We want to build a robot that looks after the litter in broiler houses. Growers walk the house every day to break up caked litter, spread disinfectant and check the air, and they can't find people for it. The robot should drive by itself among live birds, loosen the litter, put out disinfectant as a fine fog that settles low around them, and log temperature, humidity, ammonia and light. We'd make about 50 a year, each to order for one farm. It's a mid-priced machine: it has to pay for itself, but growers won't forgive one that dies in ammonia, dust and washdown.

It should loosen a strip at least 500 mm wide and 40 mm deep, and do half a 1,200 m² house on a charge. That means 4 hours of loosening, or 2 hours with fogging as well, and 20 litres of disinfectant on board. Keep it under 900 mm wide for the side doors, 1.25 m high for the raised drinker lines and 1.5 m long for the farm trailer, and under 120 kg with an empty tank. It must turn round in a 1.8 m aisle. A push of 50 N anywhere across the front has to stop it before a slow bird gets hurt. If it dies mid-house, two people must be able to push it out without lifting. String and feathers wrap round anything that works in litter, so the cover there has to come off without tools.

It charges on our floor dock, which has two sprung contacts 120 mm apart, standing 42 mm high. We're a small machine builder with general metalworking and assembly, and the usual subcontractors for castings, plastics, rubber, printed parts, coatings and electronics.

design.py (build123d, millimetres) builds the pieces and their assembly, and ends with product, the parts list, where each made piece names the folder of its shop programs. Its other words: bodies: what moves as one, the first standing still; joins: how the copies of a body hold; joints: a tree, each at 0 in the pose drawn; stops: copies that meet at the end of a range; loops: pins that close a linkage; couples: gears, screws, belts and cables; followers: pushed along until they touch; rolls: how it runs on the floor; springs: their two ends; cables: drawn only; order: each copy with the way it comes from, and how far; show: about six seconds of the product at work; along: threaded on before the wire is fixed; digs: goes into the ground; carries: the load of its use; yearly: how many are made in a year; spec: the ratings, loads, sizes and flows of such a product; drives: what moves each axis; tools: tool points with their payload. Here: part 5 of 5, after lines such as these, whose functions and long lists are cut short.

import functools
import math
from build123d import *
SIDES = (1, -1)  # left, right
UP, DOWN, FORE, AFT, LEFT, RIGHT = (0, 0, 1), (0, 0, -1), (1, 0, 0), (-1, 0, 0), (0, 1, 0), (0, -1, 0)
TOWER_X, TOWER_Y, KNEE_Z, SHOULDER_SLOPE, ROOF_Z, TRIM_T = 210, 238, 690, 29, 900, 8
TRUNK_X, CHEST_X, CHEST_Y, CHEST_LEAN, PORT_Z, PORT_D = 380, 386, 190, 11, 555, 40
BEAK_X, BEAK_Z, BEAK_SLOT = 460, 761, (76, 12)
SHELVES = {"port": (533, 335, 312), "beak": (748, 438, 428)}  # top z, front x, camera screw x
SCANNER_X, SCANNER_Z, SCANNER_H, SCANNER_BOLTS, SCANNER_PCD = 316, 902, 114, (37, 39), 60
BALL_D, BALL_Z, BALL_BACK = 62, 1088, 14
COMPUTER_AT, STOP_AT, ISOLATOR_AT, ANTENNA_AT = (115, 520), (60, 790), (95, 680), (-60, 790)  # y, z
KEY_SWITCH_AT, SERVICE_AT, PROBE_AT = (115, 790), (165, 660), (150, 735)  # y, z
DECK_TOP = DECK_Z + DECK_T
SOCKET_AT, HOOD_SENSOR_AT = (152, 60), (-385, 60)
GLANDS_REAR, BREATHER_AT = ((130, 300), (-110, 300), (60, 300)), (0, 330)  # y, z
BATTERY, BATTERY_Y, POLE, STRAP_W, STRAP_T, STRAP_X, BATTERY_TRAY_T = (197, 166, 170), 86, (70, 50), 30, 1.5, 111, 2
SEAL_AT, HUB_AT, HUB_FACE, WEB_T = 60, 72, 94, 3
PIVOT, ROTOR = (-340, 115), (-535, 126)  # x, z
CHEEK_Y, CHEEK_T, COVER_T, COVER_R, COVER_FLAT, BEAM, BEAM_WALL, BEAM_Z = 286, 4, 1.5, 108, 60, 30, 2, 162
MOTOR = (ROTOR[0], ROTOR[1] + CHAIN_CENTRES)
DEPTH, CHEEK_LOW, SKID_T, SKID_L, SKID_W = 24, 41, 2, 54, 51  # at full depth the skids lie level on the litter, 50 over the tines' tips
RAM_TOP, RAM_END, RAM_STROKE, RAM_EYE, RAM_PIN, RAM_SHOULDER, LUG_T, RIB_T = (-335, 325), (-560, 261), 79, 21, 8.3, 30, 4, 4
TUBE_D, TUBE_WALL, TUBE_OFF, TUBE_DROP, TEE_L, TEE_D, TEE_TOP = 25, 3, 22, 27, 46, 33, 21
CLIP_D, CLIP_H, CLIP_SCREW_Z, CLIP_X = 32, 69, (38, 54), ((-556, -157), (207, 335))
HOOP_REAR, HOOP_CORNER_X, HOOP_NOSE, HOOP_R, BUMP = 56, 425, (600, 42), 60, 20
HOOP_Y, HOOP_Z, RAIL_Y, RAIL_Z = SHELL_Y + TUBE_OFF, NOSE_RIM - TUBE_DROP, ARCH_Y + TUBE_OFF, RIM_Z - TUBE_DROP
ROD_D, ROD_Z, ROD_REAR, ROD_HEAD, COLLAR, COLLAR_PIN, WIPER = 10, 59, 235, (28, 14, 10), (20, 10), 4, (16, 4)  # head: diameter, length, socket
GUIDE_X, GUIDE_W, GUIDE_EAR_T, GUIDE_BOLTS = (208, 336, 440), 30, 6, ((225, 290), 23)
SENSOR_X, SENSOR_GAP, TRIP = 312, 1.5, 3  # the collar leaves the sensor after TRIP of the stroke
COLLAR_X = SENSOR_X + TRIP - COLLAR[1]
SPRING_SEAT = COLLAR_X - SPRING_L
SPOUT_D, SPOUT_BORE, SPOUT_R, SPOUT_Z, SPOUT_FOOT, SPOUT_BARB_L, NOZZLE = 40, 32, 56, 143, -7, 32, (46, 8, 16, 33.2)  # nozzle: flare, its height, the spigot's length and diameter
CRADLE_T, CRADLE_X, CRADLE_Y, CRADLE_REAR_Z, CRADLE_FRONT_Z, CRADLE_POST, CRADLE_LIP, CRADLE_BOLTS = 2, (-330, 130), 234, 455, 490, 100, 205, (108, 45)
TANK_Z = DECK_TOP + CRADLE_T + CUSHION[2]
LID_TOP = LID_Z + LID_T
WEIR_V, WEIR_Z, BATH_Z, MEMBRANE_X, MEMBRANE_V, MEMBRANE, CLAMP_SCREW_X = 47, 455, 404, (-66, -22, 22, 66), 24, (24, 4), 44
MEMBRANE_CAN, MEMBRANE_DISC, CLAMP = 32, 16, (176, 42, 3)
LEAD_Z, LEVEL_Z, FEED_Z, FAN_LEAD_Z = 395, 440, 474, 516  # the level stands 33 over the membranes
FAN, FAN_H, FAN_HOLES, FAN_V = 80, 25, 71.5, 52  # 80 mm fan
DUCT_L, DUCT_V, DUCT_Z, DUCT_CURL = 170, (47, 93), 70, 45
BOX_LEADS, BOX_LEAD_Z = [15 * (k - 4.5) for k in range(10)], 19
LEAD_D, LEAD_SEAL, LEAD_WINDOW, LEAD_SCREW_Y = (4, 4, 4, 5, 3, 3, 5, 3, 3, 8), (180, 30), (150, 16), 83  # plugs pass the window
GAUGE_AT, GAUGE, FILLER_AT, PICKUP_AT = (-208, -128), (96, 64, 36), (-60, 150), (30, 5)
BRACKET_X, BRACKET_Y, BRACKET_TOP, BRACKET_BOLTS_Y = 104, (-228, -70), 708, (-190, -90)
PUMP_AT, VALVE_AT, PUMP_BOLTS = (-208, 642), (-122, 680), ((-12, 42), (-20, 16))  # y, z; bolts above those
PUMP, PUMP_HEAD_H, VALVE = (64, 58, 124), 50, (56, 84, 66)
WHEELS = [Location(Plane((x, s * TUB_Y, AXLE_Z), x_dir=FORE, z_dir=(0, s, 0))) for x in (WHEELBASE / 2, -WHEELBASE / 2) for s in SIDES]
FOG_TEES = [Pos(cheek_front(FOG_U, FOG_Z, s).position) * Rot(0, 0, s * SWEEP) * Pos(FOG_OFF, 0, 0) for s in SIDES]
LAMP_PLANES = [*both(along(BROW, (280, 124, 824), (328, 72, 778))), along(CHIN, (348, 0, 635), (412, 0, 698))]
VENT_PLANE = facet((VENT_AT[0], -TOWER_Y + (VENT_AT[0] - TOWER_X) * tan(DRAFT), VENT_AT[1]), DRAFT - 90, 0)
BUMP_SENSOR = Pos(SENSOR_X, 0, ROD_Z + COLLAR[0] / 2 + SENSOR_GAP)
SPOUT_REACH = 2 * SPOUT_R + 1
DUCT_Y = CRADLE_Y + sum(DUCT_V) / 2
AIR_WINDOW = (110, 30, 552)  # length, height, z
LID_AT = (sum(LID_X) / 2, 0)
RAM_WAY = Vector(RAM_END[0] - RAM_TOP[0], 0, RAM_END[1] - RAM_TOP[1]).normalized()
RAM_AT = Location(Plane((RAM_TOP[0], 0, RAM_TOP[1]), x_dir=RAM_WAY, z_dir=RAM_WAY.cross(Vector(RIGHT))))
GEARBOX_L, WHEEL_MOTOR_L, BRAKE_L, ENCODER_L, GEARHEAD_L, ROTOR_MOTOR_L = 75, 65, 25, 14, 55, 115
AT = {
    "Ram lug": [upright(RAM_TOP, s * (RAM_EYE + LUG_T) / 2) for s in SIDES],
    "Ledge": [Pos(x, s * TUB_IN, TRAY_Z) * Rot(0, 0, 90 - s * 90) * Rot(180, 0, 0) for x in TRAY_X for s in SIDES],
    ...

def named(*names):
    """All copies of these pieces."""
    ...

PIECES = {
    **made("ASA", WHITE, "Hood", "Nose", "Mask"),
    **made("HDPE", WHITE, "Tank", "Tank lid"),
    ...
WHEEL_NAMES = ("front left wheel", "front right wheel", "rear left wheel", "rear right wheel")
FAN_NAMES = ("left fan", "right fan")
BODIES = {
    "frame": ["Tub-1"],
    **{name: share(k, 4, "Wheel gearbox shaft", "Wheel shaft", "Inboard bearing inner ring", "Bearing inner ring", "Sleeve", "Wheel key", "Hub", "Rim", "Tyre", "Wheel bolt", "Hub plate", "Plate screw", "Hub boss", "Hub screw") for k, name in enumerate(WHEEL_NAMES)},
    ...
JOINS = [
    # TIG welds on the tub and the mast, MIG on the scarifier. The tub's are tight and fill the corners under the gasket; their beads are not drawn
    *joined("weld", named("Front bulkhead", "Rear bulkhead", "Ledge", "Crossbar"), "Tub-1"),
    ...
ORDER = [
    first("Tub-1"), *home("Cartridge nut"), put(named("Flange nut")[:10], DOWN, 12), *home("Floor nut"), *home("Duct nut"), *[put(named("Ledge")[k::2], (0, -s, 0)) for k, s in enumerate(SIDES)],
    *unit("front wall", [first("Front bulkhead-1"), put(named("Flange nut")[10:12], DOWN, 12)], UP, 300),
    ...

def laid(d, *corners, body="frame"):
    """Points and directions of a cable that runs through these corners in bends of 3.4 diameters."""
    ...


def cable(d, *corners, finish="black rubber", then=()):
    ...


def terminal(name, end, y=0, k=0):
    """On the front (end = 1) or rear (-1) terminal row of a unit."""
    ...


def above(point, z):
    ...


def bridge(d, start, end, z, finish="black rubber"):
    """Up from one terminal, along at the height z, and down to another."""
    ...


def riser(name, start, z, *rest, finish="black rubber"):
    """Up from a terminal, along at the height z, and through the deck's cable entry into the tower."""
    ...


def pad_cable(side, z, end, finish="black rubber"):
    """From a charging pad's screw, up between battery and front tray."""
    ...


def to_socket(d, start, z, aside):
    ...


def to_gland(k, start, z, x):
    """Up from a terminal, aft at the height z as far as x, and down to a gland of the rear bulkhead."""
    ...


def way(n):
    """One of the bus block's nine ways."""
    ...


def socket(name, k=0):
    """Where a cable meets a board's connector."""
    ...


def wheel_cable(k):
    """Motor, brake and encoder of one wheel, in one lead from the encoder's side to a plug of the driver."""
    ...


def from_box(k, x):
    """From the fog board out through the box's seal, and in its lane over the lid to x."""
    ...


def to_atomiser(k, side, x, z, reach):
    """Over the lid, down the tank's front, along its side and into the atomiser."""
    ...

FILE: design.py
def atomiser_cables(side, k):
    """The mist modules' lead, which parts into four pairs under the bath; the level switch's lead; the fan's."""
    def pair(x):
        s, z = math.copysign(1, x), LEAD_Z + math.copysign(1.2, abs(x) - CLAMP_SCREW_X)
        return cable(2, *[(u, side * (CRADLE_Y + v), z) for u, v in ((1.2 * s, -2), (1.2 * s, 5), (x - 11 * s, 5), (x - 5 * s, MEMBRANE_V - MEMBRANE_CAN / 2 + 0.8))])

    return [to_atomiser(k, side, 118, LEAD_Z, -2), *map(pair, MEMBRANE_X), to_atomiser(k + 1, side, 124, LEVEL_Z, -8), to_atomiser(k + 2, side, 129, FAN_LEAD_Z, FAN_V - FAN / 2)]


def lamp_cable(k, *over):
    start, plane = socket("sensor", k + 1), LAMP_PLANES[k]
    return cable(2.5, start, start - VENT_PLANE.z_dir * (40 + 8 * k), *over, plane.origin - plane.z_dir * 26, plane.origin - plane.z_dir * 9)


POLES = {(k, s): (place * Pos(s * POLE[0], POLE[1], BATTERY[2] + 8)).position for k, place in enumerate(AT["Battery"]) for s in SIDES}  # s = 1: plus
PLUS, HOSE, LANES = "red rubber", "clear", (-76, -64, -55, -26, -17, -8, 16, 25, 34, SOCKET_AT[1])
PUMP_SIDE, VALVE_FOOT = PUMP_AT[0] + PUMP[1] / 2, VALVE_AT[1] - VALVE[2] / 2
COMPUTER_LOW, COMPUTER_HIGH, ISOLATOR_LOW = COMPUTER_AT[1] - 58, COMPUTER_AT[1] + 58, ISOLATOR_AT[1] - 30
SOCKET_LOW, PLUG_TOP = DECK_TOP - 18, DECK_TOP + 64
ROTOR_MOTOR_END = CHEEK_Y - GEARHEAD_L - ROTOR_MOTOR_L
RAM_LEAD = (RAM_AT * Pos(36, 64, 0)).position

# Supply rails
#   25.6 V battery, 50 Ah: two blocks in series, fuse 60 A, isolator; 10 mm2. The charging pads feed it with 20 A through a 30 A fuse and a diode, and are dead off the dock.
#   25.6 V drive bus, 60 A: behind the contactor and the bus block's breakers: wheel drivers 2 x 25 A, rotor driver 30 A, module 10 A for its 7.2. Each load's cable has a plus and a minus core.
#     A jam or an overload trips a breaker, which is reset from the computer; only a short in the main leads blows a fuse.
#   25.6 V logic, 7 A: from ahead of the contactor through its own 7.5 A way of the bus block; converter, safety relay and controller board.
#     The service socket feeds it with 5 A from a charger or a spare battery, and so charges the robot where it stands.
#   12 V, 5 A: converter; computer, and from the computer scanner, cameras, climate probe and sensor board. The boards make their own 5 V and 3.3 V.
# Stop circuit: the safety relay reads stop button, key switch, hood switch, bumper sensor and the contactor's mirror contact, and has a safety lead to each driver.
#   Stop button or hood off: it takes the torque off all drivers and drops the contactor; the brakes close and the computer stays on. A turn of the key resets it.
#   Bumper: it stops the rotor and forbids forward travel, but leaves the contactor in, so that the robot lifts its tines and backs off until the hoop is free.
#   Rotor: it may turn only while the wheels run forward and the tines are down in the litter; never raised, at rest, in reverse or in a turn on the spot.
#   Key at "run": no more than 0.1 m/s, whatever the scanner sees. 0.1 s and the skid take 11 of the 17 mm of stroke that are left after the bumper trips.
#   Key at "drive": no more than 0.1 m/s here too, as the bumper's stroke is too short for the 0.44 m/s the motors could do; rotor off, and only while a person holds the remote's button.
#   Key at "push": the contactor is out, the actuator may lift, and the logic rail opens the four brakes through the safety leads; the gearboxes run backward, and 200 N push the robot.
#     Work ends with 2.5 Ah left for this, and the service socket serves if the battery is dead.
# Drives and sensors
#   Wheel motors, 12 A peak, with their brakes, 0.4 A, and encoders: the wheel driver over their axle; one lead each.
#   Rotor motor, 25 A peak, with its Hall sensors: rotor driver; one cable, with a loop at the pivot.
#   Depth actuator, 3 A, with its potentiometer: the controller board's bridge, fed through a contact of the safety relay.
#   Mist modules, 2 x 3.1 A of plain 24 V, fans, level switches, tank gauge, pump and valve: fog board, fed through the module's plug. It loses 1 W in its box.
#     Each bank has a 5 A fuse; fans, pump and valve share one of 2 A.
#   Lamps: sensor board, whose lead has a loop that lets the mask come forward. CAN joins computer, controller board, safety relay, bus block, drivers, sensor board and fog board.
CABLES = [
    bridge(7, POLES[0, -1], POLES[1, 1], 310, finish=PLUS),
    bridge(7, POLES[0, 1], terminal("Fuse holder", 1, 4), 285, finish=PLUS),
    riser("battery", terminal("Fuse holder", -1), 335, (272, 105, 480), (272, 105, 590), (232, 105, 630), (232, 105, ISOLATOR_LOW), finish=PLUS),
    riser("return", terminal("Contactor", 1, 8), 315, (272, 85, 495), (272, 85, 590), (232, 85, 630), (232, 85, ISOLATOR_LOW), finish=PLUS),
    bridge(7, terminal("Contactor", -1, -18), way(2), 345, finish=PLUS),
    bridge(7, terminal("Contactor", 1, -4), way(0), 310, finish=PLUS),
    bridge(7, POLES[1, -1], way(4), 345),
    pad_cable(1, 275, terminal("Fuse holder", 1, -4), finish=PLUS),
    pad_cable(-1, 345, way(5)),
    bridge(8, way(3), terminal("Wheel driver", -1, -14), 355),
    bridge(8, way(7), terminal("Wheel driver", 1, -28, 1), 325),
    bridge(8, way(1), terminal("Rotor driver", 1, 0), 300),
    to_socket(7, way(8), 310, 4),
    bridge(5, way(6), terminal("Converter", -1, 4), 325),
    bridge(4, terminal("Converter", -1, 14), terminal("Safety relay", -1, 12), 355),
    bridge(4, terminal("Safety relay", -1, -12), terminal("Contactor", 1, 18), 305),
    bridge(5, terminal("Safety relay", 1, -10), socket("controller", 0), 330),
    bridge(5, terminal("Converter", -1, -12), socket("controller", 1), 350),
    riser("12 V", terminal("Converter", 1, 0), 275, (293, 110, 440), (232, 130, 435), (232, 130, COMPUTER_LOW)),
    riser("CAN", socket("controller", 2), 345, (262, -12, 432), (262, 75, 432), (232, 75, 440), (232, 75, COMPUTER_LOW)),
    riser("stop", terminal("Safety relay", 1, -4), 340, (293, 30, 480), (293, STOP_AT[0], 610), (268, STOP_AT[0], 690), (268, *STOP_AT), (TOWER_X + 38, *STOP_AT)),
    bridge(4, socket("controller", 3), terminal("Wheel driver", 1, 10, 1), 330),
    bridge(4, terminal("Wheel driver", 1, 2, 1), terminal("Wheel driver", -1, -30), 315),
    bridge(4, terminal("Wheel driver", -1, 12), terminal("Rotor driver", -1, 8), 300),
    to_socket(4, socket("controller", 4), 290, -5),
    cable(7.5, *to_gland(0, terminal("Rotor driver", -1, 20), 355, -250), (-360, *GLANDS_REAR[0]), (-360, GLANDS_REAR[0][0], 190),
          then=laid(7.5, (-372, 50, 190), (-372, 50, 250), (MOTOR[0], 80, MOTOR[1]), (MOTOR[0], ROTOR_MOTOR_END, MOTOR[1]), body="scarifier")),
    cable(6, *to_gland(1, socket("controller", 5), 310, -175), (-332, *GLANDS_REAR[1]), then=[["actuator", list(RAM_LEAD), LEFT]]),
    cable(4, *to_gland(2, terminal("Safety relay", -1, 6), 355, -170), (HOOD_SENSOR_AT[0], *GLANDS_REAR[2]), (*HOOD_SENSOR_AT, DECK_TOP - 46.5)),
    cable(4, (BUMP_SENSOR * Pos(0, 0, 46)).position, (SENSOR_X, 0, 180), (SENSOR_X + 2, 85, 180), (SENSOR_X + 2, 85, 310), above(terminal("Safety relay", 1, 8), 310), terminal("Safety relay", 1, 8)),
    bridge(4, terminal("Safety relay", 1, 15), terminal("Wheel driver", 1, -10, 1), 358),
    bridge(4, terminal("Safety relay", -1, -3), terminal("Wheel driver", 1, 12), 356),
    bridge(4, terminal("Wheel driver", -1, 30), terminal("Rotor driver", -1, -15), 272),
    riser("service", terminal("Converter", -1, -21), 308, (305, -13, 450), (305, 60, 490), (284, SERVICE_AT[0], 530), (262, SERVICE_AT[0], 590), (232, SERVICE_AT[0], 610), (232, SERVICE_AT[0], SERVICE_AT[1] - 11)),
    bridge(4, terminal("Rotor driver", 1, 26), terminal("Bus block", 1, -8), 290),  # CAN
    bridge(4, terminal("Bus block", 1, 8), terminal("Safety relay", -1, -7.5), 335),  # CAN
    *[wheel_cable(k) for k in range(4)],

    # in the tower
    cable(3.5, (230, COMPUTER_AT[0] - 58, PORT_Z), (230, 38, PORT_Z), (268, 38, PORT_Z), (268, 0, PORT_Z), (SHELVES["port"][2] - 22, 0, PORT_Z)),
    cable(4, (226, 63, COMPUTER_HIGH), (226, 63, 600), (260, 32, 640), (260, 32, BEAK_Z), (380, 15, BEAK_Z), (SHELVES["beak"][2] - 8, 15, BEAK_Z)),
    cable(5, (238, 72, COMPUTER_HIGH), (238, 72, 596), (280, 38, 640), (280, 38, 820), (SCANNER_X, 0, 860), (SCANNER_X, 0, SCANNER_Z)),
    cable(3, (217, 72, COMPUTER_HIGH), (217, 72, 612), (268, 42, 655), (258, ANTENNA_AT[0], 675), (258, *ANTENNA_AT), (TOWER_X + 10, *ANTENNA_AT)),
    cable(4, (222, 100, COMPUTER_LOW), (222, 100, 405), (262, 32, 405), (262, -60, 405), (222, -60, 440), (222, -60, 630), (222, -130, 630), (222, -130, 430), (305, -195, 440), (305, -200, socket("sensor").Z), socket("sensor") - VENT_PLANE.z_dir * 20, socket("sensor")),
    cable(4, (232, KEY_SWITCH_AT[0] - 11, KEY_SWITCH_AT[1]), (232, STOP_AT[0] + 11, STOP_AT[1])),
    cable(3, (TOWER_X + 14, *PROBE_AT), (245, *PROBE_AT), (245, 138, 690), (220, 138, 620), (220, 138, COMPUTER_HIGH)),
    lamp_cable(0, (262, -60, 620), (268, -26, 780), (268, 30, 835)), lamp_cable(1, (245, -100, 640), (250, -85, 810)), lamp_cable(2, (290, -30, 630)),
    # on the module
    cable(LEAD_D[9], *from_box(9, SOCKET_AT[0]), (*SOCKET_AT, PLUG_TOP)),
    *atomiser_cables(-1, 3), *atomiser_cables(1, 6),
    cable(LEAD_D[0], *from_box(0, -105), (-105, GAUGE_AT[1] + 10, LID_TOP + 18), (GAUGE_AT[0] + GAUGE[0] / 2 + 18, GAUGE_AT[1] + 10, LID_TOP + 18)),
    cable(LEAD_D[1], *from_box(1, BRACKET_X + 8), (BRACKET_X + 8, PUMP_SIDE, LID_TOP + BOX_LEAD_Z)),
    cable(LEAD_D[2], *from_box(2, BRACKET_X + 26), (BRACKET_X + 26, LANES[2], 665), (BRACKET_X + 26, VALVE_AT[0] + VALVE[1] / 2, 665)),
    # Liquid hoses, 6 x 8, from tank to pump, valve and atomisers; they are drawn as cables, without their bore and fittings
    cable(8, (*PICKUP_AT, TANK_Z + 8), (*PICKUP_AT, 640), (152, PICKUP_AT[1], 640), (152, PICKUP_AT[1], 542), (152, PUMP_SIDE, 542), finish=HOSE),
    cable(8, (150, PUMP_SIDE, 566), (150, VALVE_AT[0] - 24, 566), (150, VALVE_AT[0] - 24, VALVE_FOOT), finish=HOSE),
    *[cable(8, (138, y, VALVE_FOOT), (138, y, FEED_Z), (138, s * 203, FEED_Z), (0, s * 203, FEED_Z), (0, s * (CRADLE_Y + 14), FEED_Z), finish=HOSE) for s in SIDES for y in [VALVE_AT[0] + 10 + 14 * s]],
]

product = {
    "name": "Octopus autonomous poultry house robot",
    "yearly": 50,
    "pieces": PIECES,
    "bodies": BODIES,
    "joins": JOINS,
    "joints": [
        *[{"name": name, "type": "hinge", "on": "frame", "moves": name, "at": list((wheel * Pos(0, 0, SEAL_AT)).position), "axis": LEFT} for name, wheel in zip(WHEEL_NAMES, WHEELS)],
        {"name": "depth", "type": "hinge", "on": "frame", "moves": "scarifier", "at": [PIVOT[0], 0, PIVOT[1]], "axis": RIGHT, "range": [0, DEPTH]},
        {"name": "actuator swing", "type": "hinge", "on": "frame", "moves": "actuator", "at": [RAM_TOP[0], 0, RAM_TOP[1]], "axis": RIGHT, "range": [0, 16.5]},
        {"name": "actuator", "type": "slide", "on": "actuator", "moves": "actuator rod", "at": [RAM_END[0], 0, RAM_END[1]], "axis": list(RAM_WAY), "range": [0, RAM_STROKE]},
        {"name": "rotor", "type": "hinge", "on": "scarifier", "moves": "rotor", "at": [ROTOR[0], 0, ROTOR[1]], "axis": LEFT},
        {"name": "rotor drive", "type": "hinge", "on": "scarifier", "moves": "rotor drive", "at": [MOTOR[0], CHEEK_Y, MOTOR[1]], "axis": LEFT},
        {"name": "bumper", "type": "slide", "on": "frame", "moves": "bumper", "at": [CLIP_X[1][1], HOOP_Y, HOOP_Z], "axis": AFT, "range": [0, BUMP]},
        {"name": "bumper rod", "type": "slide", "on": "frame", "moves": "bumper rod", "at": [GUIDE_X[1], 0, ROD_Z], "axis": AFT, "range": [0, BUMP]},
        *[{"name": name, "type": "hinge", "on": "frame", "moves": name, "at": list(at.position), "axis": UP} for name, at in zip(FAN_NAMES, AT["Fan"])],
    ],
    "loops": [{"between": ["actuator rod", "scarifier"], "at": [RAM_END[0], 0, RAM_END[1]], "axis": LEFT}],  # as the scarifier hangs, at the end of its float slot
    "followers": [{"joint": "bumper rod", "between": ["Rod head-1", "Hoop-1"], "toward": -1}],
    "couples": [{"follows": "rotor drive", "drive": "rotor", "between": ["Motor sprocket-1", "Rotor sprocket-1"], "belt": "Chain-1"}],
    "stops": [{"joint": "bumper", "at": 0, "between": ["Hoop sleeve-1", "Pivot tee-1"]}, {"joint": "bumper", "at": BUMP, "between": ["Hoop-1", "Rod head-1"]},
              {"joint": "bumper rod", "at": 0, "between": ["Stop collar-1", "Rod guide-1"]}, {"joint": "bumper rod", "at": BUMP, "between": ["Bumper rod-1", "Rod guide-1"]},
              *[{"joint": "actuator", "at": at, "between": ["Actuator rod-1", "Depth actuator-1"]} for at in (0, RAM_STROKE)]],
    "springs": [{"copy": "Bumper spring-1", "from": ["frame", [SPRING_SEAT, 0, ROD_Z]], "to": ["bumper rod", [COLLAR_X, 0, ROD_Z]]}],
    "drives": [
        # 0.32 N m x 100 x 0.72 at 3000 rpm; the driver limits the peak to what the gearbox bears
        *[{"joint": name, "by": [f"Wheel gearbox-{k + 1}", f"Wheel gearbox shaft-{k + 1}"], "rated": 22, "peak": 40, "speed": 180, "brake": True} for k, name in enumerate(WHEEL_NAMES)],
        # 0.8 N m x 8 x 19 / 13 x 0.88 at 3000 rpm
        {"joint": "rotor", "by": ["Rotor gearhead-1", "Rotor gearhead shaft-1"], "rated": 8, "peak": 16, "speed": 1540},
        {"joint": "actuator", "by": ["Depth actuator-1", "Actuator rod-1"], "rated": 750, "peak": 900, "speed": 10, "brake": True},  # it holds by its self-locking screw
        *[{"joint": name, "by": [f"Fan-{k + 1}", f"Fan rotor-{k + 1}"], "rated": 0.006, "peak": 0.012, "speed": 24000} for k, name in enumerate(FAN_NAMES)],
    ],
    "rolls": {"along": FORE, "wheels": [[name, f"Tyre-{k + 1}"] for k, name in enumerate(WHEEL_NAMES)]},  # it also turns on the spot, by skidding
    "digs": named("Left tine", "Right tine", "Tine disc", "Tine bolt"),
    "tools": [{"on": "Tank-1", "at": [LID_AT[0], 0, TANK_Z + 60], "payload_kg": 20}],
    "carries": [{"on": ["Tank-1"], "newtons": 200}],
    "cables": CABLES,
    "order": ORDER,
    "show": [
        {"move": {"actuator": 32, "left fan": 720, "right fan": 720}, "seconds": 0.7},
        {"move": {"roll": 150, "actuator": RAM_STROKE, "rotor": 540, "left fan": 1800, "right fan": 1800}, "seconds": 1},
        {"move": {"roll": 700, "rotor": 2160, "left fan": 4320, "right fan": 4320}, "seconds": 2.5, "steady": True},
        {"move": {"bumper": BUMP}, "seconds": 0.4},
        {"move": {"actuator": 0}, "seconds": 0.8},
        {"move": {"roll": 550, "bumper": 0}, "seconds": 1},
    ],
    "spec": {"grams": 100000, "volts": 25.6, "watts": 300, "run_hours": 4, "size": [None, 2 * RAIL_Y + TEE_D, BALL_Z + BALL_D / 2],
             "loads": [{"joint": "bumper", "newtons": 650}, {"joint": "rotor", "newton_metres": 16}, {"joint": WHEEL_NAMES[2], "newton_metres": 40}],
             "flows": [{"of": "air", "bar": 0.001, "in": [0, CRADLE_Y + 10, AIR_WINDOW[2]], "out": list(out), "bore": 15}
                       for out in ((0, DUCT_Y - 10, DUCT_Z + 8), (FOG_TEES[0] * Pos(SPOUT_REACH, 0, SPOUT_FOOT + 10)).position)]},
}
